Subject: manual probe station for 200 mm wafers

Our device analysis labs need a manual wafer probe station: a microscope, a wafer stage and probes in a light-tight box, on a vibration-isolating table. We will take 40 a year.

The operator lays in a 200 mm wafer, or a piece down to 15 mm, and must bring every point of it under the microscope. That means 200 mm of travel both ways against 20 N of drag, and at least 270 degrees of rotation. The position is set within 5 µm by fingers alone. The back of the wafer may carry 200 V.

Supply four probe positioners, but leave room for ten, 50 N in all. One hand stroke must lift all probes together by 31.75 mm, with no more than 70 N. They must stay at any height and come back down on the same pads.

The box opens with one hand, with at most 50 N, and stays wherever it is let go. Shut, it shows no light at any joint. Opening it must break our instrument's 24 V interlock loop. We want no mains voltage inside. The walls must take our feedthrough plates: a 228.6 x 63.5 mm window with sixteen M3 screws, five at 50.8 mm pitch along each long side and three at 28 mm at each end.

The wafer's support must have a vertical natural frequency below 3 Hz. The labs have compressed air at 5.5 bar and vacuum at 68 kPa below atmosphere.

Each bay is 1.5 m wide and 1.6 m deep, including anything that swings or hangs. The station arrives on a wooden skid. On it, it may be 2.2 m high and weigh 450 kg, and must stand 0.5 g sideways on the truck. Off the skid, the wafer should lie 0.85 to 1.1 m above the floor.

The designer's answer:

**What has to be still, and what gets handled**

The wafer, probes and microscope must stay still together. The box is pulled, latched and leaned on. I therefore float only the prober, and stand the box on the fixed frame. Floating the box too would put about 80 kg more on the springs and pass every touch on the visor to the needles.

The prober stands on four 40 mm stilts, which pass through 60 mm holes in the box's tray. Thin bellows close the holes to light.

**Holding the wafer below 3 Hz**

A steel spring at 3 Hz sags 28 mm (9.81 / 18.8²), and its height changes with every load. Air with levelling valves holds the height, and the labs have air.

About 220 kg floats, so each leg carries 55 kg. The diaphragm's mean diameter is 60 mm, or 2,830 mm², which needs 190 kPa. With about 310 cm³ behind it, stiffness is 1.4 x 0.29 MPa x 2,830² / 310,000 = 10.5 N/mm, which gives 2.2 Hz. An orifice of 0.45 mm between two chambers damps it.

The 80 mm cylinder hangs inside the leg, and that sets the leg at 90 mm square with a 4 mm wall. Strength doesn't. The floating top is two 10 mm steel plates with an 18 mm MDF core between them, for mass and damping. The guard rails round it catch it after 4 to 5.5 mm if the truck jolts.

**A front that opens inside the bay**

A side-hinged door across the 940 mm front would swing to 2.0 m of depth. A visor turning about a pivot in the side walls needs only 226 mm in front of the tray, at its pull, and tucks under the roof after 113 degrees.

It weighs about 19 kg with its centre some 0.38 m from the pivot: 71 N m. A counterweight on a 0.3 m arm would add 24 kg and swing beside the prober, where the hands work. I use two gas springs instead. Their feet sit behind and below the pivot, so they pass dead centre as the visor's weight passes over it.

I estimate that 6.3 N m stays unbalanced, or 10.5 N m once the springs are a tenth weaker. A felt disc at each pivot is pressed with 1,010 N by disc springs 40 mm across: 1,010 x 0.3 x 0.028 m gives 8.5 N m a side, 17 N m together. Springs of 35.5 mm would press with 775 N and hold 13 N m, too little over 10.5. The 17 N m holds the visor, and costs (17 + 6.3) / 0.66 m = 35 N at the pull.

**Light at a moving edge**

The felt also seals the pivot. The lip lands on soft foam, squeezed 1.2 mm. A brush strip along each cheek and another across the skin lap the visor by 4 mm, because a welded sheet visor won't hold a close gap. A rib behind the long brush keeps the skin straight and acts as a light trap.

**Two speeds on one screw**

A 1 mm pitch screw would take 200 turns to cross the wafer. A 4 mm lead takes 50, but moves 11 µm a degree. So the handwheel turns the 4 mm screw directly, and a fine knob in its middle works through an 11:1 ball reducer: 1 µm a degree. Against 20 N the screw needs 20 x 4 / 6.28 / 0.4 = 32 N mm, under 1 N at the crank handle before preload friction. Crossed-roller ways carry both axes, and set screws behind one rail take out the play.

The chuck turns on a plain post through 341 degrees and is locked by a thumbscrew. It is nickel-plated aluminium, 204 mm across, lapped, with three vacuum zones. The smallest ring is 9.5 mm across, so small pieces hold. An acetal disc insulates it.

**Lifting ten probes and landing them again**

The positioners stand on one platen. A lever turns a cross shaft with two 26.9 mm cranks, and their links raise the platen's frame by 31.75 mm in 95 degrees. Lowering the wafer instead would put another moving layer under it.

The frame lands on four 12 mm pins. The links' upper eyes have 1.5 mm of lost motion, so the lever can't pull the frame down over the pins and change the contact height. Four springs carry part of the weight. A slit phenolic block grips the lever's hub with an estimated 6.7 N m, against a load of up to 5.6 N m with ten positioners. The hand then needs (6.7 + 5.6) / 0.205 m = 60 N.

For contact height, four 1 mm pitch screws, tied by a toothed belt, raise the platen in the frame by another 25.4 mm. A 25:1 worm gives 0.04 mm a turn. About 220 N needs 220 / 6.28 / 0.2 = 175 N mm at the screws, and the gearbox's clutch slips at 500.

A preloaded ball guide on the right locates the platen. The left one holds it through a 1.5 mm steel leaf that gives sideways, so the two can't bind.

**The microscope gets out of the way**

The objectives are 33.5 mm above the wafer, and the platen can rise 57 mm. After 7.5 mm a yoke on the platen picks up the microscope's lift slide. That leaves 49.65 mm to follow, and the slide has 50. Lowered, the slide sits on its nut again, in focus.

**Shapes for forty a year**

Forty sets don't pay for dies or moulds. The stand is sawn S235 tube, drilled in jigs and welded. The hoods are 1.5 mm DC01 sheet, laser-cut, folded and welded, with bend reliefs welded shut against light. The visor's skin is rolled to one radius. Prober plates are milled or laser-cut 6061-T6, mostly anodised. Hubs, sleeves and the chuck's post are turned. Ways, guides, gas springs, gearbox, reducers, valves and optics are bought.

**Leads, hoses and the interlock**

Light comes by fibre from a lamp outside, so no mains enters. The chuck's three hoses and its bias lead run as one ribbon in three rolling loops, one for each axis. On each side two keyed switches lie in series, one for the visor and one for the rear hood.

**Building and servicing it**

Stand, air legs and guard frame come first, then floating top and tray. The prober is built up on its base, which sits on two dowels. The hoods are fitted out on the bench and lowered onto pins. The gas springs go on near dead centre, where the pins are up to 492 mm apart. With its stud screwed home a spring is 489 mm long, so it fits unloaded. The rear hood lifts off for service once its latches are open and its two earth straps are unscrewed.

**Check against the brief**

- Travel 200 x 200 mm, rotation 341 degrees against 270: met. Drag of 20 N: under 1 N at the crank handle by calculation, but not shown until the preload friction of nut and rails is measured and added. Setting within 5 µm: the knob allows it; to be tested.
- Pieces from 15 mm: met by the 9.5 mm ring. 200 V on the wafer: to be tested.
- Ten positioners: room for five a side. Their 50 N: missed. Each has about 0.44 kg of aluminium, 0.09 kg of guides and 0.08 kg of screws, so ten weigh about 60 N. Their solid bodies must be lightened, or lever and brake worked out for 60 N and the labs asked. The chuck takes one of the ten vacuum valves, so the tenth positioner shares a neighbour's, through a hose tee that is to be supplied loose; the model's parts list doesn't have it yet. That valve then holds and frees both positioners together. Lift 31.75 mm: met, less a few hundredths of play in the links. 60 N at the lever, and holding at any height: estimated, to be tested. Return to the same pads: to be tested.
- Visor: 35 N, or 42 N with weak gas springs, before the brushes' drag; to be tested. The holding margin, 17 against 10.5 N m, depends on felt friction, which may fall from 0.3 to 0.19; below that, a half-open visor sinks onto the operator's arms. To be tested; if the felt grips less, the pivots need stronger disc springs.
- Light: to be tested. The brushes part round screw heads and are the likeliest leak.
- Interlock: met, as the opening visor pulls its key from a switch in the 24 V loop. No mains: met, with the lamp outside and no motor. Feedthrough windows: met, 228.6 x 63.5 mm with sixteen M3 holes at the pitches asked.
- Vertical frequency 2.2 Hz: met by calculation for small motions on the air legs alone. Damping is weak for small motions, about 0.13 at 1 µm. Whether the labs can work with that is still to be asked; if not, a laminar restrictor must replace the orifice. Hoses and leads to the prober also bypass the springs, so the whole is to be tested.
- Width 1.32 m of 1.5 at the skid, depth about 1.38 m of 1.6 with the visor passing and cables hanging, height 1.92 m of 2.2: met. Mass about 390 kg of 450: met, by estimate.
- 0.5 g on the truck: missed, until the stand is shown to hold across its braces. The skid doesn't tip: it is 1,100 mm from front to rear and the centre of mass lies about 0.9 m up, which gives 550 / 900 = 0.6 g. A skid only as long as the stand, 746 mm, would tip at 373 / 900 = 0.4 g. At 0.5 g the coach screws hold down the lifting legs with about 340 N each, and the skid's boards bend at about 10 MPa. Along its braces the stand holds by calculation, at about 40 MPa. Across them the load goes through the bolted ties and guard frame, which I haven't worked out and must before release, at 0.5 g; the model has no other bracing that way. The slides have no transit locks and the positioners only stand on the platen, so positioners and microscope travel packed separately. Stage and platen stay on, and need locks that aren't in the model yet. To be tested.
- Wafer height 0.95 m, within 0.85 to 1.1: met.

design.py (build123d, millimetres) builds the pieces and their assembly, and ends with product, the parts list, where each made piece names the folder of its shop programs. Its other words: bodies: what moves as one, the first standing still; joins: how the copies of a body hold; joints: a tree, each at 0 in the pose drawn; stops: copies that meet at the end of a range; loops: pins that close a linkage; couples: gears, screws, belts and cables; followers: pushed along until they touch; springs: their two ends; cables: drawn only; order: each copy with the way it comes from, and how far; show: about six seconds of the product at work; bends: pressed aside as the other moves; yearly: how many are made in a year; spec: the ratings, loads, sizes and flows of such a product; drives: what moves each axis; tools: tool points with their payload. Part 1 of 5:

FILE: design.py
"""Manual 200 mm wafer probe station in a roll-top dark box on an air isolation table.

x runs from the visor to the rear, -y is the operator's right-hand side, z is up.
"""

import math
from collections import defaultdict, namedtuple
from contextlib import contextmanager

from build123d import *


UP, DOWN, REAR, FRONT, LEFT, RIGHT = (0, 0, 1), (0, 0, -1), (1, 0, 0), (-1, 0, 0), (0, 1, 0), (0, -1, 0)
BOTH = (-1, 1)
CLEAR = {2.5: 2.9, 3: 3.4, 4: 4.5, 5: 5.5, 6: 6.6, 8: 9, 10: 11}  # clearance holes
SINK = {3: (6, 3.2), 4: (8, 4.5), 5: (10, 5.5), 6: (11, 6.5), 8: (15, 8.5)}  # counterbores for cap screws
PITCH = {2.5: 0.45, 3: 0.5, 4: 0.7, 5: 0.8, 6: 1, 8: 1.25, 10: 1.5, 12: 1.75, 16: 2}
LEAD_IN = 0.5
SEAT_FIT = 0.01  # a bearing's seat is this much under size
GLUE_GAP = 0.03  # on the diameter, for retaining compound
DOWEL_SEAT = {4: 3.98, 8: 7.98, 12: 11.97}  # reamed for a press fit
DOWEL_SLIP = {4: 4.02, 8: 8.02}
SPIGOT_D = 2  # for 3.2 x 1.6 polyurethane tube

# ---- Air table
SKID_L, SKID_W, SKID_H = 1100, 1320, 120  # long enough to stand 0.6 g on the truck
STAND_X, LEG_DX, LEG_Y = 462, 300, 425
LEG, LEG_WALL, LEG_R, LEG_L = 90, 4, 6, 565
FOOT_H, SOLE_T, FOOT_THREAD = 15, 30, 16  # the sole is solid
HEAD, HEAD_T = 120, 15
LEG_Z = SKID_H + FOOT_H + SOLE_T
HEAD_Z = LEG_Z + LEG_L + HEAD_T
BRACE_W, BRACE_H, TUBE_WALL, TUBE_R = 25, 50, 2, 3
BRACE_Z = (263, 583)
BRACE_L = 2 * LEG_DX - LEG
TIE_W, TIE_PLATE, TIE_PLATE_T, TIE_BOLT_DX = 20, 90, 8, 31
CRUSH_D, RIVET_NUT = 12, {5: (7, 12), 8: (11, 16)}
TIE_L = 2 * (LEG_Y - TIE_PLATE_T) - BRACE_W
ANCHOR_W, ANCHOR_H, ANCHOR_L, ANCHOR_T, COACH_Y = 95, 88, 108, 6, 50
ANCHOR_SCREWS, ANCHOR_SPARES = [(-11, 33), (11, 33)], [(-25, 70), (25, 70)]
ARM_SCREWS = [(-20, 301), (17, 301), (22, 135)]  # seats for an accessory arm on the front right leg
AIR_PORT_Z, REGULATOR_X, REGULATOR_DX = 643, -122, 30
CLIP_X = (-224, -166, -112, -29, 150, 213)
TRAY_Z = 825
RAIL_W, SIDE_RAIL_H, END_RAIL_H, RAIL_X = 20, 35, 70, (55, 845)
BEARER_H, BEARER_T, BEARER_W, BEARER_DY = 35, 5, (55, 33), 35
TRAY_SCREW_Y = 380

# Air spring: sizes inside the leg
FLOAT = 3
CYLINDER_D, CYLINDER_L, CYLINDER_FLOOR, RIM_D, RIM_T = 80, 127, 8, 106, 12
SPOT_FACE_D, PORT_SEAT = 12, CYLINDER_D / 2 - 1
SPRING_BORE, SPRING_DEPTH, DAMPING_BORE, BAFFLE_T = 64, 45, 60, 4
ORIFICE, ORIFICE_L, ORIFICE_MOUTH = 0.45, 3, 6  # damping ratio at 2.2 Hz: 0.13 at 1 um of motion, 0.27 at 0.1 mm
DIAPHRAGM_T, PISTON_D, PISTON_STEM, PISTON_L = 0.6, 56, 50, 36
RING_T, RING_BORE, RING_ROOM, RING_PCD, COLLAR_D, COLLAR_H, BUMPER_CORD = 16, 53, 7, 94, 66, 2.5, 3.5
RING_Z = HEAD_Z + RIM_T + DIAPHRAGM_T
TOP_Z = RING_Z + RING_T + BUMPER_CORD + FLOAT
PISTON_SKIRT = PISTON_L - (TOP_Z - RING_Z - RING_ROOM + FLOAT)
VALVE_SCREW_DY, VALVE_REACH, VALVE_LEVER_Z = 22, 40, 19
TOP_L, TOP_W, TOP_X, TOP_R = 762, 889, 450, 10
TOP_PLATE_T, TOP_CORE_T, TOP_SKIN_T = 10, 18, 1
TOP_FACE = TOP_Z + 2 * TOP_PLATE_T + TOP_CORE_T + TOP_SKIN_T
CHUCK_X = 430
STILT_D, STILT_L, STILT_DX, STILT_DY, BOOT_HOLE = 40, 46, 230, 220, 60
BOOT_WALL, BOOT_FLANGE, BOOT_COLLAR, BOOT_FOLDS = 1.5, 12, (21, 28), [(38, 6), (27, 11), (33, 15)]
INNER_L, INNER_W, INNER_T, LOCATORS = 610, 600, 15, [(-250, 0), (250, 0)]

# ---- Enclosure, from the front edge of the tray's underside
DEPTH, HALF_W, HEIGHT = 1060, 470, 1090
SHEET, LIP, GASKET, SQUEEZE = 1.5, 19, 3, 1.5
SEAM_LIP = 13  # sill, brow and seam flanges, which the cheek's screw heads pass by 7.5
HOOD_PIN_X, HOOD_PIN_Y, HOOD_PIN_D, HOOD_PIN_L = (620, 735), 459, 4, 10
WALL_IN = HALF_W - SHEET
RIM, REAR_RIM, RAMP_X = 33, 181, (953, 1039)
SEAM_X = 676
PIVOT_X, PIVOT_Z, EAR_R = 442, 460, 38
SILL_ANGLE, BROW_ANGLE, BROW_SETBACK, BROW_Z = -40.5, 74.3, 2, 1062
VISOR_R, VISOR_T, VISOR_IN, VISOR_END, VISOR_EYE = 562, 1.2, 445, 82, 45
VISOR_OUT = VISOR_IN + VISOR_T
LIP_R, LIP_HALF_W, RUN_GAP, FLANGE_START = (42, 604), 474, 4, 62
BRUSH_T, BRUSH_LAP, SKIN_WIPER_W = 10, 4, 22  # the pile laps the visor by more than the 3 that its weldment may be out
RIB_H, RIB_FOOT, RIB_GAP = 12, 16, 1
WIPER_SQUEEZE, LIP_SEAL_W, LIP_SQUEEZE = 0.5, 6, 1.2
PIVOT_SEAL_T, PIVOT_SEAL_SQUEEZE = 10, 3
BUFFER_R, BUFFER_D, BUFFER_H, BUFFER_Y = 586, 28, 15, 425
VISOR_OPEN = round(BROW_ANGLE - SILL_ANGLE - math.degrees((BUFFER_H - BROW_SETBACK + SHEET) / (BUFFER_R - BUFFER_D / 2 + 3)), 1)
PORT_L, PORT_W, PORT_R, PORT_PITCH = 228.6, 63.5, 4, 50.8
PORT_SCREWS = [(i * PORT_PITCH, s * 43.5) for i in range(-2, 3) for s in BOTH] + [(s * 125.5, i * 28) for i in range(-1, 2) for s in BOTH]
PLATE_L, PLATE_W, PLATE_T = 265, 100, 3
JACK_PORT, FRONT_PORT, REAR_PORTS = (452, 232), (375, 118), [(823, 170), (899, 285)]
BACK_PORTS = [(-200, 285), (200, 285)]
SLEEVE_X = 1000
ENTRY_L, ENTRY_W, GROMMET_T, ENTRY_PITCH, ENTRY_CABLES = 140, 36, 5, 14, (9, 6, 5, 5)
JACKS = [(x, s * 14.5) for s in (1, -1) for x in (-89.5, -67, -5.5, 17, 63.5, 89)]
JACK_GUARD_SCREWS = [(x, s * 14.5) for s in BOTH for x in (-103, -53.5, -19, 30.5)]
JACK_THREAD, INTERLOCK_X, INTERLOCK_THREAD = (10, 0.75), 103, (7, 0.5)
HANDLE_PITCH, HANDLE_D, HANDLE_H, HANDLE_R = 114, 8, 30, 12
PULL_OUT, PULL_DROP, PULL_ANGLE = 22, 42, 70  # cranked down, so that the open visor leaves 35 of room for fingers
FRONT_HANDLES, REAR_HANDLES = [(623, 822, 90), (300, 283, -SILL_ANGLE)], [(1011, 822, 90), (734, 305, 90)]
BACKING_T = 3
LATCH_L, LATCH_W, LATCH_H, KEEPER_H = 94, 37, 13, 6
LATCH_SCREWS, KEEPER_SCREWS = [(-36, 0), (-12, 0)], [(35, -7), (35, 7)]
FRONT_LATCHES = [(137, 49, -90), (576, 49, -90)]
REAR_LATCHES = [(787, 49, -90)]
SEAM_LATCHES = [(657, 287, 0), (657, 947, 0)]
DOUBLER_T, PIVOT_SCREW_DZ = 8, 25.4
DOUBLER_SCREWS = [(471, 366), (471, 392), (518, 488), (518, 608), (637, 368), (637, 488), (637, 608), (PIVOT_X, PIVOT_Z + PIVOT_SCREW_DZ), (PIVOT_X, PIVOT_Z - PIVOT_SCREW_DZ)]
# The gas springs pass dead centre as the visor's weight passes over the pivot. They leave 6.3 N m at most for the pivot felts to hold, and 10.5 N m once a tenth weaker.
STRUT_FOOT, STRUT_FOOT_L, STRUT_FOOT_W, STRUT_FOOT_DX, STRUT_FOOT_GRIP = (503, 415), 55, 20, 19, 28
LUG_R, LUG_OFF, SCREW_DR, LUG_T = 416, 14, 19, 20
PAD_R, PAD_ANGLE, PAD_OFF = 418, 72.3, 8.5
SWITCH_R, SWITCH_OFF, STRIKER_R, STRIKER_OFF = 100, -24, 113, 11
STRIKER_L, STRIKER_W, STRIKER_T, STRIKER_HOOK = 40, 22, 8, 2
SWITCH_W, SWITCH_L, SWITCH_T, SWITCH_MOUTH, SWITCH_HOLES = 30, 75, 15, -5, [(s * 10, -35) for s in BOTH]  # tongue safety switch
KEY_T, KEY_HOLES = 2, [(s * 6.5, STRIKER_OFF - SWITCH_MOUTH) for s in BOTH]
KEY_Y = VISOR_IN - STRIKER_T - KEY_T / 2
HOOD_SWITCH, BRACKET_T, BRACKET_W, BRACKET_FOOT = (705, 300), 3, 24, 25
EARTH_FRONT, EARTH_REAR, EARTH_TRAY, EARTH_STUD = (626, 84), (733, 84), (1014, 56), (1016, 28)
EARTH_PROBER, EARTH_VISOR, LUG_SHEET, LUG_REACH = (-215, 30), (80, 210), 0.8, 14
POUCH = (356, 1015, 92, 58)
PIVOT_BEARING, HUB_D, HUB_SHOULDER, HUB_PCD = (17, 35, 10), 45, 2, 57
PIVOT_BUSH_D, PIVOT_FACE, PIVOT_FELT_T = 23, 456.1, 5
BEARING_Y = PIVOT_FACE - HUB_SHOULDER - PIVOT_BEARING[2]
PIVOT_SPRING, PIVOT_NUT, PIVOT_PITCH = (20.4, 40, 5.4), (28, 8.7), 1
STUB_THREAD, STUB_TAP, STUB_SLOT, STUB_SLOT_DEPTH = 12, 22, 3, 2
STUB_IN, STUB_OUT = HUB_SHOULDER + PIVOT_SPRING[2] + PIVOT_NUT[1] + LEAD_IN, WALL_IN - BEARING_Y
STRUT_Y, EYE_T, STRUT_TUBE, STRUT_EXTENDED = VISOR_IN - BACKING_T - LUG_T, 10, 240, 495
EYE_L, EYE_THREAD, STRUT_STUD = 36, 20, (24, 48)  # the stud screws 6 further into its eye

# ---- Prober, from the underside of its base at the chuck's axis
BOX_L, BOX_W, BOX_T, BOX_H, BASE_T = 593, 577, 12, 146, 20
BASE_L, BASE_W = BOX_L - 2 * BOX_T, BOX_W - 2 * BOX_T
LEDGE_W, LEDGE_T, LEDGE_SCREW_X = 65, 20, (-275, -100, 100, 275)
BASE_SCREW_X, BASE_SCREW_Y, CORNER_SCREW_Z = (-250, -110, 110, 250), (-190, 0, 190), (40, 86)
MANIFOLD, MANIFOLD_DX, PANEL_HOLE = (-130, 100), 58, (-170, 40)
WAY, RISER_H, WAY_GAP, WAY_HOLE, WAY_END, TABLE_T = 15, 13, 1, 9, 25, 15
WAY_PITCH, WAY_THREAD, WAY_BORE, WAY_SINK = 50, 6, 5.2, (9.5, 5.2)  # crossed-roller rails of size 6
WAY_SEAT, SHOULDER_W, SHOULDER_H, RISER_DOWEL_END = 3, 8, 12, 50
WAY_Z = RISER_H + WAY / 2
SLIDE_GAP, SCREW_Z, SCREW_D, SCREW_BEARING = RISER_H + WAY - WAY_SEAT, 12, 10, (8, 16, 5)
LAYER = SLIDE_GAP + TABLE_T
BLOCK_T, BLOCK_W, BLOCK_H, BLOCK_DY, NUT_L, NUT_DY = 14, 40, 24, 14, 16, 10
KNOB_D, KNOB_L, KNOB_HUB_D, KNOB_HUB_L, KNOB_GRIP, SHAFT_FLAT = 50, 26, 22, 11, 16, 3.5
SHANK_D, LAND_D = 7.8, SCREW_BEARING[0] - GLUE_GAP  # a lead screw beyond its bearing seats, and where it takes a knob, a reducer or a third bearing
# The stage's handwheels turn its screws directly, 4 mm a turn. A fine knob in each works through a ball reducer, for 1 um a degree.
STAGE_KNOB_D, CRANK_HANDLE_R, VERNIER_D, VERNIER_L, VERNIER_SHAFT, VERNIER_FLAT = 90, 38, 20, 16, 4, 1.5
REDUCER_D, REDUCER_CASE, REDUCER_HUB, REDUCER_GRIP, REDUCER_BLOCK_H, REDUCER_BLOCK_Z = 20, (-42, -20), -58, 12, 30, -36.5  # from the handwheel's hub
Slide = namedtuple("Slide", "length width low high pitch offset knob steady reduction", defaults=[0, 0])  # ways, table, travel, lead screw, its knob, a third block, its reducer
STAGE_X = Slide(250, 260, -100, 100, 4, 90, BOX_W / 2 + 4, BOX_W / 2 + 4 + REDUCER_BLOCK_Z, 11)
STAGE_Y = Slide(250, 130, -100, 100, 4, 0, BOX_L / 2 + 4, BOX_L / 2 + 4 + REDUCER_BLOCK_Z, 11)
TONGUE_W, RELIEF_W, RELIEF_T = 48, 26, WAY_SEAT + 1
PIER_T = 15
SCOPE_X = Slide(150, 150, -50, 50, 1, 0, BOX_W / 2 + PIER_T + 4, 270)
SCOPE_Y = Slide(150, 100, -50, 50, 1, 0, 130)
SCOPE_Z = Slide(150, 100, 0, 50, 1, 0, 150)
POST_D, POST_L, POST_FLANGE_D, POST_FLANGE_T, POST_PCD, LOCK_Z, THETA_STOP_L = 30, 36, 76, 12, 62, 14, 30
# Three hollow levelling screws under the post set theta's axis square to the stage's travel; three on the hub then set the chuck's face square to that axis.
LEVEL_THREAD, LEVEL_GAP, LEVEL_HEAD, LEVEL_L, LEVEL_DEPTH = (8, 0.5), 4, 3.5, 10, 8
LOCK_GROOVE_D, LOCK_GROOVE_W, LOCK_L = 26, 6.4, 90  # the thumbscrew stands out from under the chuck, and is also its lever
THETA_HUB_D, THETA_HUB_L, THETA_RIM_D, THETA_RIM_T, THETA_PCD = 50, 38, 80, 12, 66
THETA = round(180 - math.degrees(math.asin((2 + 3) / (POST_PCD / 2))), 1)
INSULATOR_D, INSULATOR_T, INSULATOR_PCD = 120, 12, 104
CHUCK_D, CHUCK_T, GROOVE_W, GROOVE_DEPTH, CHUCK_PORT_R, CHUCK_PORT_D = 204, 20, 1.5, 0.5, 75, 2.5
ZONES = ((0, 4), (22, 42), (66, 90))  # vacuum rings: for pieces from 10 mm, for wafers from 100 mm, and for 200 mm
FEED_R, FEED_ANGLE, CHANNEL_DEPTH = 50, 20, 1.5
CLIP_H, CLIP_RISE, LINE_PITCH = 6, 2.8, 3.4
TABLE_CLIP, SADDLE_CLIP, BASE_CLIPS = (92, -45), (100, -108), ((185, -150), (-100, -195))  # they hold the chuck's lines between the service loops
NOTCH_W, NOTCH_DEPTH, NOTCH_R = 12, 2.5, 93  # lets tweezers 7 under the wafer
WAFER_D, WAFER_T = 200, 0.725
HUB_Z = BASE_T + 2 * LAYER + LEVEL_GAP + POST_FLANGE_T
WAFER_Z = HUB_Z + THETA_HUB_L + LEVEL_GAP + INSULATOR_T + CHUCK_T
JACK_X, JACK_Y, FINE_LIFT, FAST_LIFT, JACK_PITCH, WORM_RATIO = 233, 250, 25.4, 31.75, 1, 25
BAR_L, BAR_W, BAR_T, BAR_Z, LIFT_TIE_T = 504, 35, 20, 92, 15
SHAFT_D, SHAFT_Z, CRANK_R, CRANK_W, CRANK_T, LINK_T, LINK_W, LEVER_SWING = 12, 32, 26.9, 22, 12, 5, 16, 95
LINK_L, LINK_EYE, LOST_MOTION = 75, 8.03, 1.5
LINK_SHOULDER = 6  # ISO 7379: longer than the link's sheet is thick, so that the screw never clamps it
LINK_RISE = math.sqrt(LINK_L**2 - CRANK_R**2)
SHAFT_COLLAR_D, SHAFT_COLLAR_L, LEVER_HUB_D, LEVER_HUB_L, LEVER_OUT = 32, 20, 44, 74, 62
LEVER_D, LEVER_L, LEVER_THREAD, LEVER_BALL, LEVER_STOP_R, LEVER_STOP_D, LEVER_STOP_L = 14, 200, 12, 35, 60, 12, 90
BRAKE_T, BRAKE_H, BRAKE_X, BRAKE_TAIL, BRAKE_TAIL_H, BRAKE_SLIT, BRAKE_BOLT_X, BRAKE_SPRING_L = 15, 60, (-40, 26), 48, 30, 4, 39, 2
BRAKE_SCREWS = [(-31, s * 19) for s in BOTH]
REST_X, REST_D, SPRING_SEAT_D, SPRING_SEAT_L, WRIST_LOCK_Y = 150, 12, 16, 3, 11
SPRING_D, SPRING_WIRE, SPRING_COILS, SPRING_FREE = 15, 1.2, 13, 120  # they stand inside the belt; four of them carry 96 N of the lift's 170 N at the bottom, and 28 N at the top
SPRING_L = BAR_Z + SPRING_SEAT_L - BASE_T
SLEEVE_D, SLEEVE_L, SLEEVE_SEAT, SLEEVE_SEAT_L, GUIDE_BUSH_D = 30, 91, 26, 8, 36
JACK_POST_D, JACK_POST_L, JACK_THREAD_L, JACK_SHANK, POST_SCREW_L = 20, 70, 45, 15, 17
JACK_Z = BAR_Z + BAR_T - SLEEVE_SEAT_L
PULLEY_D, BELT_T, BELT_W, BELT_Z = 20, 1.4, 6, 87
IDLER_D, IDLER_FLANGE_D, IDLER_L, IDLER_Y, IDLER_SLOT = 22.4, 28, 10, 175, 50  # the belt is set to 20 N in the slot, once the guide bushes are fast
WORM_Z, WORM_DY, GEARBOX_SCREW_DX = 57, 14, (28, 42)
PLATEN_L, PLATEN_W, PLATEN_T, PLATEN_Z, PLATEN_HOLE, PLATEN_MOUTH = 546, 560, 15, 195, 250, 210
GUIDE_X, GUIDE_H, GUIDE_RAIL_L, GUIDE_RAIL_Z, GUIDE_RAIL_PITCH, GUIDE_SCREW = 150, 16, 120, 231, 40, 12.5  # miniature ball guide, size 15, long block
GUIDE_PLATE_L, GUIDE_PLATE_H, GUIDE_PLATE_T, GUIDE_PLATE_DX, GUIDE_GRIP = 64, 45, 10, 24, 6.5
GUIDE_PLATE_Y, GUIDE_Z = BOX_W / 2 - GUIDE_H - GUIDE_PLATE_T, PLATEN_Z + PLATEN_T / 2
LEAF_T, LEAF_HEAD, LEAF_W, LEAF_LAND, LEAF_SCREWS = 1.5, 38, 20, (92, 126), (100, 118)  # forward from the left guide
LEAF_Y = BOX_W / 2 - GUIDE_H - LEAF_T
LIMIT_X, LIMIT_L, SHOULDER_PLAY = (BAR_L + LIFT_TIE_T) / 2, 120, 0.2
LIMIT_SUNK = PLATEN_Z + PLATEN_T + FINE_LIFT - BAR_Z - BAR_T - LIMIT_L - SHOULDER_PLAY
BEAM_X, BEAM_L, BEAM_T, BEAM_Z, PIER_Z = 212, 200, 25, 272, 96
SCALLOP_X, SCALLOP_Y = 186, 85  # leaves room for five positioners a side
PIER_SCREWS, BEAM_SCREW_DX = [(x, z) for x in (130, 260) for z in (108, 134)], (-10, 28, 66)
PIER_DOWELS = [(x, 121) for x in (150, 240)]
SCOPE_TOP = BEAM_Z + BEAM_T + 2 * LAYER
COLUMN_X, COLUMN_W, GUSSET_Y, GUSSET_L, GUSSET_H, GUSSET_HOLES = 145, 150, 26, 120, 125, (25, 100)
COLUMN_Z = SCOPE_TOP + 2 + SCOPE_Z.length / 2
# The platen's yoke picks up the microscope after SCOPE_DELAY: the probes part from the wafer in focus, and never come nearer the objectives than that.
SCOPE_DELAY, YOKE_X, YOKE_Y, YOKE_POST_D, YOKE_W, YOKE_T = 7.5, 232, 170, 16, 20, 15
ARM_Y, ARM_T, ARM_H, ARM_LEG, ARM_SCREW_X, LIFT_NUT_W = 27.5, 12, 25, 15, (-60, 0), 34
ARM_Z = COLUMN_Z + SCOPE_Z.length / 2 + 2
YOKE_Z = ARM_Z - SCOPE_DELAY - YOKE_T
SCOPE_SPRING_D, SCOPE_SPRING_WIRE, SCOPE_SPRING_COILS, SCOPE_SPRING_FREE = 12, 1.4, 38, 66  # carries 47 N of the microscope's 76 N
ANCHOR_X, ANCHOR_POST_D, ANCHOR_POST_L = 67, 5, 19
SCOPE_SPRING_L = 2 * ANCHOR_X - ANCHOR_POST_D
FOCUS_X, FOCUS_TRAVEL, FOCUS_PINION, FOCUS_SCREWS = COLUMN_X - LAYER, (-5, 45), 8, [(u, v) for u in (-35, 35) for v in (-40, 40)]
WORKING_DISTANCE, OBJECTIVE_L, NOSE_TILT, HEAD_TOP, HEAD_BACK = 33.5, 61, 16, 470, 46

# Positioner, from the middle of its vacuum base; the probe points to -x
AZIMUTHS, POSITIONER_R, TIP_R = (78, 118, -78, -118), 184, 14
XY_TRAVEL, Z_TRAVEL, FINE_PITCH = 12.7, 6.3, 0.254
MINI_H, MINI_RAIL_SCREW, MINI_BLOCK_SCREW, MINI_TAP = 10, 20, 7.5, 3  # miniature ball guide, size 9, short block; the rail's holes are 20 apart
MINI_GRIP = {length: length - MINI_TAP + 0.5 for length in (6, 8, 25)}  # under the heads of screws of these lengths
LUG_Y, LUG_W, LUG_H, LUG_END, LUG_HOLE, NUT_LUG, SPRING_LUG, NUT_BUSH_D = 17.5, 11, 9.5, 16.5, 4.5, 8, 19, 6.5
SLIDE_SPRING_D, SLIDE_SPRING_WIRE, SLIDE_SPRING_COILS, SLIDE_SPRING_FREE = 6, 0.5, 11, 29  # 2.3 to 6 N over the travel
SLIDE_SPRING_L = SPRING_LUG - NUT_LUG / 2
FINE_D, FINE_TIP_D, FINE_THREAD, CLIP_GROOVE_D, CLIP_GROOVE_W, CLIP_BOW = 4, 3.5, 10.5, 2.3, 0.9, 0.8
FINE_JOURNAL_D, FINE_JOURNAL_L, FINE_NECK_D, FINE_NECK_L, FINE_KNOB_D, FINE_KNOB_L = LUG_HOLE - 0.04, 10, 7, 7.5, 18, 10
FOOT_L, FOOT_W, FOOT_T = 50, 52, 14
SEAL_BORE, SEAL_CORD, SEAL_D, SEAL_W, SEAL_DEPTH, SEAL_RELIEF = 37, 2, 40, 2.5, 1.75, 0.3
MINI_L, MINI_T = 46, 7
TOWER_Z = FOOT_T + 2 * MINI_H + MINI_T
TOWER_H, TOWER_CHAMFER, DROP_T, DROP_W = 46, 24, 10, 16
PROBE_D, PROBE_SLOPE, PROBE_Z, NEEDLE_D, NEEDLE_RUN = 4, 12, 12, 0.5, 9
DROP_X = -MINI_L / 2 - MINI_H

STANDING, HANGING = (Align.CENTER, Align.CENTER, Align.MIN), (Align.CENTER, Align.CENTER, Align.MAX)


# ---- Features


def face(origin, normal=UP, x_dir=None):
    return Location(Plane(origin, x_dir=x_dir, z_dir=normal))


def across(y):
    """The plane at y in which a sketch reads (x, z)."""
    return Plane.XZ.offset(-y)


def on_side(spots, y):
    return [(x, y, z) for x, z in spots]


def on_top(spots, z):
    return [(x, y, z) for x, y in spots]


def corners(x, y):
    return [(i * x, j * y) for i in BOTH for j in BOTH]


def circle_of(diameter, count, start=0):
    turns = [math.radians(start + 360 * k / count) for k in range(count)]
    return [(diameter / 2 * math.cos(t), diameter / 2 * math.sin(t)) for t in turns]


def laid(spots, x, z, angle=0):
    """A pattern turned by angle and moved to (x, z)."""
    c, s = math.cos(math.radians(angle)), math.sin(math.radians(angle))
    return [(x + u * c - v * s, z + u * s + v * c) for u, v in spots]


def ray(angle, radius, off=0):
    """(x, z) on a ray from the visor's pivot; angle counts upward from the front, off toward the open side."""
    return laid([(-radius, off)], PIVOT_X, PIVOT_Z, -angle)[0]


def reach(angle, off, x=None, z=None):
    """The radius at which such a ray arrives at x or at z."""
    (x0, z0), (x1, z1) = ray(angle, 0, off), ray(angle, 1, off)
    return (x - x0) / (x1 - x0) if z is None else (z - z0) / (z1 - z0)


def drill(points, normal, diameter, depth):
    with Locations(*[face(p, normal) for p in points]):
        Cylinder(diameter / 2, depth, align=HANGING, mode=Mode.SUBTRACT)


def counterbore(points, normal, screw, depth, sunk=None):
    drill(points, normal, CLEAR[screw], depth)
    drill(points, normal, SINK[screw][0], sunk or SINK[screw][1])


def lead_in(points, diameter):
    """Chamfers the mouths of upright bores."""
    with Locations(*points):
        Cone(diameter / 2, diameter / 2 + LEAD_IN, LEAD_IN, align=HANGING, mode=Mode.SUBTRACT)


def rod(start, way, diameter, length):
    with Locations(face(start, way)):
        Cylinder(diameter / 2, length, align=STANDING)


def block(x, y, z, mode=Mode.ADD):
    """A box between two values on each axis."""
    with Locations((sum(x) / 2, sum(y) / 2, sum(z) / 2)):
        Box(abs(x[1] - x[0]), abs(y[1] - y[0]), abs(z[1] - z[0]), mode=mode)


def outline(plane, points):
    with BuildSketch(plane) as sketch:
        with BuildLine():
            Polyline(*points, close=True)
        make_face()
    return sketch.sketch


def turned(profile):
    """Revolves (radius, z) points about z."""
    revolve(outline(Plane.XZ, profile), Axis.Z)


def slab(length, width, thickness, radius=0, centre=(0, 0, 0), mode=Mode.ADD):
    with BuildSketch(Plane(centre)) as sketch:
        RectangleRounded(length, width, radius) if radius else Rectangle(length, width)
    extrude(sketch.sketch, thickness, mode=mode)


def box_tube(width, height, wall, radius, length):
    """Hollow section along z, centred on the origin."""
    slab(width, height, length, radius, (0, 0, -length / 2))
    slab(width - 2 * wall, height - 2 * wall, length, radius - wall, (0, 0, -length / 2), Mode.SUBTRACT)


def bent_section(plane, points, thickness):
    """Section of a folded sheet whose outside runs through the points; the inner bend radius is one thickness."""
    outer = [Vector(p) for p in points]
    ways = [(b - a).normalized() for a, b in zip(outer, outer[1:])]
    inward = math.copysign(1, ways[0].cross(ways[1]).Z)
    normals = [Vector(-w.Y, w.X) * inward for w in ways]
    mitres = [normals[0], *((a + b) / (1 + a.dot(b)) for a, b in zip(normals, normals[1:])), normals[-1]]
    inner = [p + m * thickness for p, m in zip(outer, mitres)]
    with BuildSketch(plane) as sketch:
        with BuildLine():
            FilletPolyline(*outer, radius=2 * thickness)
            FilletPolyline(*inner, radius=thickness)
            Line(outer[0], inner[0])
            Line(outer[-1], inner[-1])
        make_face()
    return sketch.sketch


def flange(start, end, into, toward, length=LIP, angle=90):
    """Folds a flange on the edge start-end of a sheet's outside, with a relief at each end; into points into the sheet."""
    # the reliefs are welded shut against light and dressed before coating
    start, end, into, toward = Vector(start), Vector(end), Vector(into).normalized(), Vector(toward).normalized()
    along, turn = (end - start).normalized(), math.radians(angle)
    setback = 2 * SHEET * math.tan(turn / 2)
    plane = Plane(start, x_dir=into, z_dir=into.cross(toward))
    notch = outline(plane.shift_origin(start), [(-1, 0), (setback, 0), (setback, SHEET), (-1, SHEET)]).moved(Location(-along * SHEET))
    extrude(notch, (end - start).length + 2 * SHEET, dir=along, mode=Mode.SUBTRACT)
    section = bent_section(plane, [(setback + 1, 0), (0, 0), (-length * math.cos(turn), length * math.sin(turn))], SHEET)
    extrude(section, (end - start).length, dir=along)


def side_flange(a, b, trim=(0, 0), side=-1, length=LIP):
    """An inward flange on a side wall's edge; a to b runs anticlockwise round the wall in (x, z)."""
    a, b = Vector(a[0], side * HALF_W, a[1]), Vector(b[0], side * HALF_W, b[1])
    along = (b - a).normalized()
    flange(a + along * trim[0], b - along * trim[1], (-along.Z, 0, along.X), (0, -side, 0), length)


def port(place, depth=SHEET):
    with BuildSketch(Plane(place)) as window:
        RectangleRounded(PORT_L, PORT_W, PORT_R)
        with Locations(*PORT_SCREWS):
            Circle(CLEAR[3] / 2)
    extrude(window.sketch, -depth, mode=Mode.SUBTRACT)


# ---- Air table

STILTS = [(CHUCK_X + x, y) for x, y in corners(STILT_DX, STILT_DY)]
VALVE_LEGS = [(-1, -1), (-1, 1), (1, 1)]
FEELERS = [(STAND_X + i * (LEG_DX - HEAD / 2 - VALVE_REACH), j * LEG_Y) for i, j in VALVE_LEGS]


def make_leg():
    """The air port looks along +x."""
    with BuildPart() as leg:
        box_tube(LEG, LEG, LEG_WALL, LEG_R, LEG_L)
        drill([(LEG / 2, 0, AIR_PORT_Z - LEG_Z - LEG_L / 2)], REAR, 16, LEG_WALL)
    return leg.part


def make_front_right_leg():
    with BuildPart() as leg:
        add(make_leg())
        drill([(x, -LEG / 2, z - LEG_L / 2) for x, z in ARM_SCREWS], RIGHT, RIVET_NUT[8][0], LEG_WALL)
    return leg.part


def make_sole_plate():
    """Takes the foot from below and the floor bracket on -y."""
    with BuildPart() as plate:
        slab(LEG, LEG, SOLE_T, LEG_R)
        drill([(0, 0, SOLE_T)], UP, FOOT_THREAD, SOLE_T)
        drill([(x, -LEG / 2, z - FOOT_H) for x, z in ANCHOR_SCREWS], RIGHT, 8, 16)
    return plate.part


def make_head_plate():
    with BuildPart() as plate:
        slab(HEAD, HEAD, HEAD_T, 3, (0, 0, -HEAD_T))
        drill([(0, 0, 0)], UP, CYLINDER_D + 1, HEAD_T)
        drill(on_top(circle_of(RING_PCD, 6, 30), 0), UP, 5, HEAD_T)
        drill([(HEAD / 2, s * VALVE_SCREW_DY, -HEAD_T / 2) for s in BOTH], REAR, 4, 13)
        drill([(-HEAD / 2, s * BEARER_DY, -HEAD_T / 2) for s in BOTH], FRONT, 6, 16)
    return plate.part


def make_brace():
    """Lies along z; +y is the inner side, with the regulator's seat."""
    with BuildPart() as brace:
        box_tube(BRACE_H, BRACE_W, TUBE_WALL, TUBE_R, BRACE_L)
        drill([(0, BRACE_W / 2, s * TIE_BOLT_DX) for s in BOTH], LEFT, CLEAR[8], TUBE_WALL)
        drill([(0, -BRACE_W / 2, s * TIE_BOLT_DX) for s in BOTH], RIGHT, CRUSH_D + 0.2, TUBE_WALL)
        drill([(0, BRACE_W / 2, REGULATOR_X + s * REGULATOR_DX) for s in BOTH], LEFT, RIVET_NUT[5][0], TUBE_WALL)
    return brace.part


def make_tie():
    with BuildPart() as tie:
        box_tube(TIE_W, BRACE_H, TUBE_WALL, TUBE_R, TIE_L)
        drill([(0, -BRACE_H / 2, 0)], RIGHT, 4.5, TUBE_WALL)  # vent
    return tie.part


def make_tie_plate():
    with BuildPart() as plate:
        slab(TIE_PLATE, BRACE_H + 6, TIE_PLATE_T, 3)
        drill([(s * TIE_BOLT_DX, 0, TIE_PLATE_T) for s in BOTH], UP, 8, TIE_PLATE_T)
    return plate.part


def make_floor_bracket():
    with BuildPart() as bracket:
        extrude(bent_section(Plane.YZ, [(0, ANCHOR_H), (0, 0), (-ANCHOR_L, 0)], ANCHOR_T), ANCHOR_W / 2, both=True)
        drill(on_side(ANCHOR_SCREWS + ANCHOR_SPARES, 0), LEFT, CLEAR[8], ANCHOR_T)
        drill([(0, -COACH_Y, ANCHOR_T)], UP, 13, ANCHOR_T)
    return bracket.part


def make_side_rail():
    with BuildPart() as rail:
        box_tube(SIDE_RAIL_H, RAIL_W, TUBE_WALL, TUBE_R, RAIL_X[1] - RAIL_X[0] - RAIL_W)
        drill([(0, RAIL_W / 2, 0)], LEFT, 4.5, TUBE_WALL)  # vent
    return rail.part


def make_end_rail():
    with BuildPart() as rail:
        box_tube(RAIL_W, END_RAIL_H, TUBE_WALL, TUBE_R, 2 * HALF_W)
        drill([(0, END_RAIL_H / 2, s * TRAY_SCREW_Y) for s in BOTH], LEFT, RIVET_NUT[5][0], TUBE_WALL)
    return rail.part


def make_front_bearer(width=BEARER_W[0]):
    """The angle that carries an end rail on the leg heads; its heel is the origin."""
    with BuildPart() as bearer:
        extrude(bent_section(Plane.XZ, [(0, -BEARER_H), (0, 0), (-width, 0)], BEARER_T), HALF_W, both=True)
        drop = HEAD_Z - HEAD_T / 2 - (TRAY_Z - END_RAIL_H)
        drill([(0, j * LEG_Y + s * BEARER_DY, drop) for j in BOTH for s in BOTH], REAR, CLEAR[6], BEARER_T)
    return bearer.part


def make_rear_bearer():
    return make_front_bearer(BEARER_W[1])


def make_air_cylinder():
    """Spring chamber above the baffle's step, damping chamber below it; z = 0 bears on the head plate."""
    r, floor, step = CYLINDER_D / 2, RIM_T - CYLINDER_L, RIM_T - SPRING_DEPTH
    with BuildPart() as cylinder:
        turned([(0, floor), (r - 1, floor), (r, floor + 1), (r, 0), (RIM_D / 2, 0), (RIM_D / 2, RIM_T), (SPRING_BORE / 2 + LEAD_IN, RIM_T),
                (SPRING_BORE / 2, RIM_T - LEAD_IN), (SPRING_BORE / 2, step), (DAMPING_BORE / 2, step), (DAMPING_BORE / 2, floor + CYLINDER_FLOOR), (0, floor + CYLINDER_FLOOR)])
        drill(on_top(circle_of(RING_PCD, 6, 30), RIM_T), UP, CLEAR[5], RIM_T)
        drill([(r, 0, AIR_PORT_Z - HEAD_Z)], REAR, SPOT_FACE_D, r - PORT_SEAT)  # for the fitting's gasket
        drill([(r, 0, AIR_PORT_Z - HEAD_Z)], REAR, 5, r / 2)
    return cylinder.part


def make_baffle():
    r, hole, mouth = SPRING_BORE / 2 + 0.045, ORIFICE / 2, ORIFICE_MOUTH / 2
    with BuildPart() as baffle:
        turned([(hole, 0), (r - LEAD_IN, 0), (r, LEAD_IN), (r, BAFFLE_T), (mouth, BAFFLE_T), (mouth, ORIFICE_L), (hole, ORIFICE_L)])
    return baffle.part


def make_piston():
    """Its shoulder meets the clamp ring at the top of the float."""
    r, stem = PISTON_D / 2, PISTON_STEM / 2
    with BuildPart() as piston:
        turned([(0, 0), (r - 2, 0), (r, 2), (r, PISTON_SKIRT), (stem, PISTON_SKIRT), (stem, PISTON_L - 1), (stem - 1, PISTON_L), (0, PISTON_L)])
    return piston.part


def make_clamp_ring():
    room, top = SPRING_BORE / 2, RING_T + COLLAR_H
    with BuildPart() as ring:
        turned([(room + LEAD_IN, 0), (RIM_D / 2, 0), (RIM_D / 2, RING_T), (COLLAR_D / 2, RING_T), (COLLAR_D / 2, top - LEAD_IN), (COLLAR_D / 2 - LEAD_IN, top),
                (RING_BORE / 2, top), (RING_BORE / 2, RING_ROOM), (room, RING_ROOM), (room, LEAD_IN)])
        drill(on_top(circle_of(RING_PCD, 6, 30), RING_T), UP, CLEAR[5], RING_T)
        drill(on_top(circle_of(RING_PCD, 6, 30), RING_T), UP, 9.5, SINK[5][1])
    return ring.part


def top_layer(thickness, spots, diameter):
    with BuildPart() as layer:
        slab(TOP_L, TOP_W, thickness, TOP_R)
        drill([(x - TOP_X, y, thickness) for x, y in spots], UP, diameter, thickness)
    return layer.part


def make_top_lower_plate():
    return top_layer(TOP_PLATE_T, FEELERS, 5)


def make_top_core():
    return top_layer(TOP_CORE_T, FEELERS + STILTS, 16)


def make_top_upper_plate():
    return top_layer(TOP_PLATE_T, STILTS, 8)


def make_top_skin():
    return top_layer(TOP_SKIN_T, STILTS, 10)


def make_stilt():
    r, bore = STILT_D / 2, CLEAR[8] / 2
    with BuildPart() as stilt:
        turned([(bore, 0), (r - 1, 0), (r, 1), (r, STILT_L - 1), (r - 1, STILT_L), (bore, STILT_L)])
    return stilt.part


def make_inner_table():
    with BuildPart() as table:
        slab(INNER_L, INNER_W, INNER_T, 15)
        counterbore(on_top(corners(STILT_DX, STILT_DY), INNER_T), UP, 8, INNER_T)
        drill(on_top(LOCATORS, INNER_T), UP, DOWEL_SEAT[8], INNER_T)
    return table.part


# ---- Enclosure

HOOD_Z = RIM + GASKET
RAMP = math.degrees(math.atan2(REAR_RIM - RIM, RAMP_X[1] - RAMP_X[0]))
RAMP_SHIFT = GASKET * math.tan(math.radians(RAMP / 2))
SEAM = (SEAM_X - GASKET / 2, SEAM_X + GASKET / 2)
SILL_TOP = ray(SILL_ANGLE, reach(SILL_ANGLE, -GASKET, x=0), -GASKET)
BROW_TOP = ray(BROW_ANGLE, reach(BROW_ANGLE, BROW_SETBACK, z=BROW_Z), BROW_SETBACK)
NOSE = ray(SILL_ANGLE, LIP_R[1], SHEET)
STRUT_SCREWS = [(STRUT_FOOT[0] + s * STRUT_FOOT_DX, STRUT_FOOT[1]) for s in BOTH]
HOOD_PINS = [(x, s * HOOD_PIN_Y) for x in HOOD_PIN_X for s in BOTH]
STRUT_TIP = ray(SILL_ANGLE, LUG_R, LUG_OFF)
STRUT_L = math.dist(STRUT_FOOT, STRUT_TIP)
LUG_SCREWS = [ray(SILL_ANGLE, LUG_R + s * SCREW_DR, LUG_OFF) for s in BOTH]
PAD_SCREWS = [ray(PAD_ANGLE, PAD_R + u, v) for u, v in corners(SCREW_DR, PAD_OFF)]
SWITCH_SCREWS = [ray(SILL_ANGLE, SWITCH_R + s * SCREW_DR, SWITCH_OFF) for s in BOTH]
STRIKER_SCREW = ray(SILL_ANGLE, STRIKER_R, STRIKER_OFF)
HUB_SCREWS = laid(circle_of(HUB_PCD, 4, 45), PIVOT_X, PIVOT_Z)
WIPER_W, WIPER_R = WALL_IN - VISOR_OUT + BRUSH_LAP, (EAR_R - 2 * WIPER_SQUEEZE, VISOR_R - BRUSH_LAP + WIPER_SQUEEZE)
PIVOT_SEAL_W = WALL_IN - VISOR_OUT + WIPER_SQUEEZE
RIB_ANGLE = BROW_ANGLE + math.degrees((BROW_SETBACK + SHEET + BRUSH_T + RIB_GAP + RIB_FOOT / 2) / VISOR_R)
HANDLE_SCREWS = [(s * HANDLE_PITCH / 2, 0) for s in BOTH]
PULL_Z = NOSE[1] - LIP / 2 - 1
BUFFER_AT = ray(BROW_ANGLE, BUFFER_R, BROW_SETBACK)
BROW_OUT = (-math.sin(math.radians(BROW_ANGLE)), 0, -math.cos(math.radians(BROW_ANGLE)))
SILL_PLANE = Plane((PIVOT_X, 0, PIVOT_Z), x_dir=Vector(1, 0, math.tan(math.radians(-SILL_ANGLE))), z_dir=Vector(math.tan(math.radians(SILL_ANGLE)), 0, 1))


def pattern(spots, places):
    return [spot for place in places for spot in laid(spots, *place)]


def make_tray():
    corner = LIP + 4
    with BuildPart() as tray:
        extrude(bent_section(Plane.YZ, [(-HALF_W, RIM), (-HALF_W, 0), (HALF_W, 0), (HALF_W, RIM)], SHEET), DEPTH)
        for side in BOTH:
            y = side * HALF_W
            extrude(outline(across(y), [(RAMP_X[0], RIM), (DEPTH, RIM), (DEPTH, REAR_RIM), (RAMP_X[1], REAR_RIM)]), SHEET, dir=(0, -side, 0))
            side_flange((RAMP_X[0], RIM), (0, RIM), (4, corner), side)
            side_flange((RAMP_X[1], REAR_RIM), (RAMP_X[0], RIM), (4, corner), side)
            drill(on_side(pattern(KEEPER_SCREWS, FRONT_LATCHES + REAR_LATCHES) + [EARTH_TRAY], y), (0, side, 0), CLEAR[4], SHEET)
            drill(on_side([EARTH_STUD], y), (0, side, 0), CLEAR[6], SHEET)
        drill(on_top(STILTS, SHEET), UP, BOOT_HOLE, SHEET)
        drill(on_top(HOOD_PINS, RIM), UP, HOOD_PIN_D, SHEET)
        drill([(x, s * TRAY_SCREW_Y, SHEET) for x in RAIL_X for s in BOTH], UP, CLEAR[5], SHEET)
        port(face((SLEEVE_X, 0, 0), DOWN, LEFT))
    return tray.part


def make_tray_front(x=0, height=RIM, inward=1):
    """The tray's ends are welded in between its sides"""
    with BuildPart() as end:
        extrude(bent_section(Plane.XZ, [(x + inward * LIP, height), (x, height), (x, SHEET)], SHEET), WALL_IN, both=True)
        chamfer(end.edges().filter_by(Axis.X).group_by(Axis.Z)[0], SHEET)
    return end.part


def make_tray_back():
    return make_tray_front(DEPTH, REAR_RIM, -1)

def make_front_right_wall():
    corner, y = LIP + 3, -HALF_W
    sill, brow = ray(SILL_ANGLE, 0, -GASKET), ray(BROW_ANGLE, 0, BROW_SETBACK)
    with BuildPart() as wall:
        extrude(outline(across(y), [(0, HOOD_Z), (SEAM[0], HOOD_Z), (SEAM[0], HEIGHT), (BROW_TOP[0], HEIGHT), BROW_TOP, brow, sill, SILL_TOP]), SHEET, dir=LEFT)
        rod((PIVOT_X, y, PIVOT_Z), LEFT, 2 * EAR_R, SHEET)
        side_flange((0, HOOD_Z), (SEAM[0], HOOD_Z), (corner, 5))
        side_flange((SEAM[0], HOOD_Z), (SEAM[0], HEIGHT), (corner, corner), length=SEAM_LIP)
        side_flange(ray(BROW_ANGLE, VISOR_R, BROW_SETBACK), ray(BROW_ANGLE, LIP_R[0], BROW_SETBACK), length=SEAM_LIP)
        side_flange(ray(SILL_ANGLE, FLANGE_START, -GASKET), ray(SILL_ANGLE, VISOR_R + RUN_GAP - 0.2, -GASKET), length=SEAM_LIP)
        drill([(HOOD_PIN_X[0], -HOOD_PIN_Y, HOOD_Z)], DOWN, HOOD_PIN_D + 1, SHEET)
        for x, z in (JACK_PORT, FRONT_PORT):
            port(face((x, y, z), RIGHT, REAR))
        small = pattern(HANDLE_SCREWS, FRONT_HANDLES) + pattern(LATCH_SCREWS, FRONT_LATCHES + SEAM_LATCHES) + [EARTH_FRONT]
        drill(on_side(small, y), RIGHT, CLEAR[4], SHEET)
        drill(on_side(DOUBLER_SCREWS + SWITCH_SCREWS, y), RIGHT, CLEAR[8], SHEET)
        drill([(PIVOT_X, y, PIVOT_Z)], RIGHT, CLEAR[10], SHEET)
    return wall.part


def make_front_left_wall():
    return mirror(make_front_right_wall(), Plane.XZ)


def make_rear_right_wall():
    corner, y = LIP + 3, -HALF_W
    foot, knee = (RAMP_X[0] - RAMP_SHIFT, HOOD_Z), (RAMP_X[1] - RAMP_SHIFT, REAR_RIM + GASKET)
    with BuildPart() as wall:
        extrude(outline(across(y), [(SEAM[1], HOOD_Z), foot, knee, (DEPTH, knee[1]), (DEPTH, HEIGHT), (SEAM[1], HEIGHT)]), SHEET, dir=LEFT)
        side_flange((SEAM[1], HOOD_Z), foot, (5, 5))
        side_flange(foot, knee, (5, corner + 4))
        side_flange((SEAM[1], HEIGHT), (SEAM[1], HOOD_Z), (corner, corner), length=SEAM_LIP)
        drill([(HOOD_PIN_X[1], -HOOD_PIN_Y, HOOD_Z)], DOWN, HOOD_PIN_D + 1, SHEET)
        for x, z in REAR_PORTS:
            port(face((x, y, z), RIGHT, REAR))
        small = pattern(HANDLE_SCREWS, REAR_HANDLES) + pattern(LATCH_SCREWS, REAR_LATCHES) + pattern(KEEPER_SCREWS, SEAM_LATCHES) + [EARTH_REAR]
        drill(on_side(small, y), RIGHT, CLEAR[4], SHEET)
    return wall.part


def make_rear_left_wall():
    return mirror(make_rear_right_wall(), Plane.XZ)


def make_front_roof():
    line = [(SEAM[0], HEIGHT - LIP), (SEAM[0], HEIGHT), (BROW_TOP[0], HEIGHT), BROW_TOP, ray(BROW_ANGLE, VISOR_R + RUN_GAP, BROW_SETBACK)]
    with BuildPart() as roof:
        extrude(bent_section(Plane.XZ, line, SHEET), WALL_IN, both=True)
        drill([(BUFFER_AT[0], s * BUFFER_Y, BUFFER_AT[1]) for s in BOTH], BROW_OUT, CLEAR[6], SHEET)
    return roof.part


def make_rear_roof():
    foot = REAR_RIM + GASKET
    line = [(SEAM[1], HEIGHT - LIP), (SEAM[1], HEIGHT), (DEPTH, HEIGHT), (DEPTH, foot), (DEPTH - LIP, foot)]
    with BuildPart() as roof:
        extrude(bent_section(Plane.XZ, line, SHEET), WALL_IN, both=True)
        for y, z in BACK_PORTS:
            port(face((DEPTH, y, z), REAR, LEFT))
    return roof.part


def make_sill():
    with BuildPart() as sill:
        extrude(bent_section(Plane.XZ, [(LIP, HOOD_Z), (0, HOOD_Z), SILL_TOP, ray(SILL_ANGLE, VISOR_R + RUN_GAP, -GASKET)], SHEET), WALL_IN, both=True)
    return sill.part


def sector(inner, outer):
    """The visor's sector in (x, z), between two radii."""
    middle = (SILL_ANGLE + VISOR_END) / 2
    with BuildSketch(Plane.XZ) as sketch:
        with BuildLine():
            ThreePointArc(*[ray(a, outer) for a in (SILL_ANGLE, middle, VISOR_END)])
            if inner:
                ThreePointArc(*[ray(a, inner) for a in (SILL_ANGLE, middle, VISOR_END)])
            for a in (SILL_ANGLE, VISOR_END):
                Line(ray(a, inner), ray(a, outer))
        make_face()
    return sketch.sketch


def make_visor_cheek():
    with BuildPart() as cheek:
        extrude(sector(0, VISOR_R), VISOR_T, dir=LEFT)
        rod((PIVOT_X, 0, PIVOT_Z), LEFT, 2 * VISOR_EYE, VISOR_T)
        for spots, diameter in (([(PIVOT_X, PIVOT_Z)], HUB_D + 0.3), (HUB_SCREWS + [ray(*EARTH_VISOR)], CLEAR[4]), (LUG_SCREWS + PAD_SCREWS, CLEAR[6]), ([STRIKER_SCREW], CLEAR[3])):
            drill(on_side(spots, 0), RIGHT, diameter, VISOR_T)
    return cheek.part


def make_visor_skin():
    with BuildPart() as skin:
        extrude(sector(VISOR_R - VISOR_T, VISOR_R), VISOR_IN, both=True)
    return skin.part


def make_skin_rib():
    """Keeps the skin straight where it shuts under the skin wiper, and stands behind the pile as a light trap"""
    with BuildPart() as rib:
        extrude(bent_section(Plane.XZ, [(-RIB_FOOT / 2, RIB_H), (-RIB_FOOT / 2, 0), (RIB_FOOT / 2, 0)], SHEET), VISOR_OUT, both=True)
    return rib.part


def make_visor_lip():
    """The frame that shuts on the hood's seal and laps over its walls; x = -radius along the sloping edge."""
    near, far = LIP_R
    with BuildPart() as lip:
        block((-far, -near), (-LIP_HALF_W, LIP_HALF_W), (0, SHEET))
        block((-VISOR_R, 0), (-VISOR_OUT, VISOR_OUT), (0, SHEET), Mode.SUBTRACT)
        for side in BOTH:
            flange((-far + 3, side * LIP_HALF_W, SHEET), (-near, side * LIP_HALF_W, SHEET), (0, -side, 0), DOWN, LIP - 1)
        flange((-far, -HALF_W + 1, SHEET), (-far, HALF_W - 1, SHEET), REAR, DOWN, LIP, 90 + SILL_ANGLE)
        pull = [SILL_PLANE.to_local_coords(Vector(NOSE[0], y, PULL_Z)) for y, _ in HANDLE_SCREWS]
        drill(pull, Vector(FRONT).rotate(Axis.Y, -SILL_ANGLE), CLEAR[4], SHEET)
    return lip.part


def make_port_plate():
    """z = 0 lies against the inside of the wall."""
    with BuildPart() as plate:
        slab(PLATE_L, PLATE_W, PLATE_T, PORT_R, (0, 0, -PLATE_T))
        drill(on_top(PORT_SCREWS, 0), UP, 3, PLATE_T)
    return plate.part


def make_jack_plate():
    with BuildPart() as plate:
        add(make_port_plate())
        drill(on_top(JACKS, 0), UP, JACK_THREAD[0], PLATE_T)
        drill([(INTERLOCK_X, 0, 0)], UP, INTERLOCK_THREAD[0], PLATE_T)
        drill(on_top(JACK_GUARD_SCREWS, 0), UP, 2.5, PLATE_T)
    return plate.part


def make_sleeve_plate():
    with BuildPart() as plate:
        add(make_port_plate())
        slab(ENTRY_L, ENTRY_W, PLATE_T, 15, (0, 0, -PLATE_T), Mode.SUBTRACT)
    return plate.part


def entry_y(k):
    return (k - (len(ENTRY_CABLES) - 1) / 2) * ENTRY_PITCH


def make_cable_grommet():
    """Grips the cables over the sleeve plate's opening."""
    with BuildPart() as grommet:
        slab(ENTRY_W + 24, ENTRY_L + 24, GROMMET_T, 12)
        for k, d in enumerate(ENTRY_CABLES):
            drill([(0, entry_y(k), GROMMET_T)], UP, d - 0.5, GROMMET_T)  # a knife cut through the row lets the plugs pass
    return grommet.part


def make_handle():
    half = HANDLE_PITCH / 2
    with BuildPart() as handle:
        with BuildLine():
            FilletPolyline((-half, 0, 0), (-half, 0, HANDLE_H), (half, 0, HANDLE_H), (half, 0, 0), radius=HANDLE_R)
        with BuildSketch(Plane((-half, 0, 0))):
            Circle(HANDLE_D / 2)
        sweep()
        drill(on_top(HANDLE_SCREWS, 0), DOWN, 4, 10)
    return handle.part


def make_pull():
    """The visor's handle; +y is downward when the visor is shut."""
    half, (bar,) = HANDLE_PITCH / 2, laid([(0, PULL_DROP)], 0, PULL_OUT, -PULL_ANGLE)
    with BuildPart() as pull:
        with BuildLine():
            FilletPolyline((-half, 0, 0), (-half, 0, PULL_OUT), (-half, *bar), (half, *bar), (half, 0, PULL_OUT), (half, 0, 0), radius=HANDLE_R)
        with BuildSketch(Plane((-half, 0, 0))):
            Circle(HANDLE_D / 2)
        sweep()
        drill(on_top(HANDLE_SCREWS, 0), DOWN, 4, 10)
    return pull.part


def make_handle_backing():
    """Behind a sloping handle, which the hood's weight wrings."""
    with BuildPart() as backing:
        slab(HANDLE_PITCH + 36, 22, BACKING_T, 4, (0, 0, -BACKING_T))
        drill(on_top(HANDLE_SCREWS, 0), UP, CLEAR[4], BACKING_T)
    return backing.part


def make_doubler():
    """Stiffens the wall round the pivot, and fills the ear behind the pivot felt"""
    with BuildPart() as doubler:
        edge = [ray(SILL_ANGLE, 30, -12), (450, 352), (655, 352), (655, 626), (500, 626), ray(BROW_ANGLE, 30, 12)]
        with BuildSketch(Plane.XZ) as plan:
            Polygon(*edge, align=None)
            with Locations((PIVOT_X, PIVOT_Z)):
                Circle(EAR_R)
            fillet([v for v in plan.vertices() if math.dist((v.X, v.Y), (PIVOT_X, PIVOT_Z)) > 2 * EAR_R], 6)
        extrude(amount=DOUBLER_T, dir=LEFT)
        drill(on_side(DOUBLER_SCREWS, 0), RIGHT, 8, DOUBLER_T)
        drill(on_side(STRUT_SCREWS, 0), RIGHT, 6, DOUBLER_T)
        drill([(PIVOT_X, 0, PIVOT_Z)], RIGHT, PIVOT_BUSH_D, DOUBLER_T)
    return doubler.part


def make_pivot_bush():
    r, bore, length = PIVOT_BUSH_D / 2 + 0.03, PIVOT_BEARING[0] / 2, WALL_IN - PIVOT_FACE
    with BuildPart() as bush:
        turned([(bore + LEAD_IN, 0), (r - LEAD_IN, 0), (r, LEAD_IN), (r, length - LEAD_IN), (r - LEAD_IN, length), (bore, length), (bore, LEAD_IN)])
    return bush.part


def make_pivot_stub():
    """The central screw clamps it to the wall, while a driver holds its slot. The bearing slides on it, and the brake's nut runs on its inner end."""
    r = PIVOT_BEARING[0] / 2 - 0.01
    with BuildPart() as stub:
        turned([(0, -STUB_IN), (r - LEAD_IN, -STUB_IN), (r, LEAD_IN - STUB_IN), (r, STUB_OUT - LEAD_IN), (r - LEAD_IN, STUB_OUT), (0, STUB_OUT)])
        drill([(0, 0, STUB_OUT)], UP, 10, STUB_TAP)
        block((-r - 1, r + 1), (-STUB_SLOT / 2, STUB_SLOT / 2), (-STUB_IN, STUB_SLOT_DEPTH - STUB_IN), Mode.SUBTRACT)
    return stub.part


def make_pivot_spacer():
    """z = 0 is the face that the disc springs bear on. Its spigot centres them, and clears the stub's thread."""
    bore, spigot, end = PIVOT_BEARING[0] / 2, PIVOT_SPRING[0] / 2 - 0.1, 0.4 - PIVOT_SPRING[2]
    with BuildPart() as spacer:
        turned([(bore + 0.2, end), (spigot, end), (spigot, 0), (11, 0), (11, HUB_SHOULDER), (bore, HUB_SHOULDER), (bore, 0), (bore + 0.2, 0)])
    return spacer.part


def make_pivot_hub():
    """z = 0 lies against the outside of the cheek. Its flange, as large as the ear, fills the gap to the felt."""
    outer = PIVOT_BEARING[1]
    top, end, r, seat = PIVOT_FACE - VISOR_OUT, BEARING_Y - VISOR_OUT, HUB_D / 2, (outer - SEAT_FIT) / 2
    with BuildPart() as hub:
        turned([(seat + LEAD_IN, end), (r - LEAD_IN, end), (r, end + LEAD_IN), (r, 0), (EAR_R, 0), (EAR_R, top - LEAD_IN), (EAR_R - LEAD_IN, top),
                (outer / 2 - 3, top), (outer / 2 - 3, top - HUB_SHOULDER), (seat, top - HUB_SHOULDER), (seat, end + LEAD_IN)])
        drill(on_top(circle_of(HUB_PCD, 4, 45), top), UP, 4, top)
    return hub.part


def make_pivot_felt():
    """Hard felt, SAE F-1. Disc springs press the hub on it with 1010 N, whatever its thickness: it shuts out the light round the pivot, and brakes the visor with 8.5 N m."""
    with BuildPart() as felt:
        Cylinder(EAR_R, PIVOT_FELT_T, align=HANGING)
        drill([(0, 0, 0)], UP, PIVOT_BUSH_D + 1, PIVOT_FELT_T)
        drill([(0, s * PIVOT_SCREW_DZ, 0) for s in BOTH], UP, CLEAR[8], PIVOT_FELT_T)
    return felt.part


def make_pivot_seal():
    """Closes the gap under the lip from the hub to the lip seal; x = -radius along the sloping edge."""
    with BuildPart() as seal:
        block((-FLANGE_START - WIPER_SQUEEZE, PIVOT_SEAL_SQUEEZE - EAR_R), (-PIVOT_SEAL_W / 2, PIVOT_SEAL_W / 2), (LIP_SQUEEZE - PIVOT_SEAL_T, LIP_SQUEEZE))
    return seal.part


def make_strut_foot():
    """z = 0 lies against the doubler."""
    height = WALL_IN - DOUBLER_T - STRUT_Y
    with BuildPart() as foot:
        slab(STRUT_FOOT_L, STRUT_FOOT_W, height, centre=(0, 0, -height))
        counterbore([(s * STRUT_FOOT_DX, 0, -height) for s in BOTH], DOWN, 6, height, height - STRUT_FOOT_GRIP)
        drill([(0, 0, -height)], DOWN, 6, 15)
    return foot.part


def make_cheek_stiffener():
    """Spreads the gas spring's push into the cheek; +y is away from the lip."""
    with BuildPart() as stiffener:
        slab(260, 40, BACKING_T, 4, (0, 8, -BACKING_T))
        drill([(s * SCREW_DR, 0, 0) for s in BOTH], UP, CLEAR[6], BACKING_T)
    return stiffener.part


def make_strut_lug():
    with BuildPart() as lug:
        slab(60, 20, LUG_T, centre=(0, 0, -LUG_T))
        drill([(i * SCREW_DR, 0, 0) for i in (-1, 0, 1)], UP, 6, LUG_T)
    return lug.part
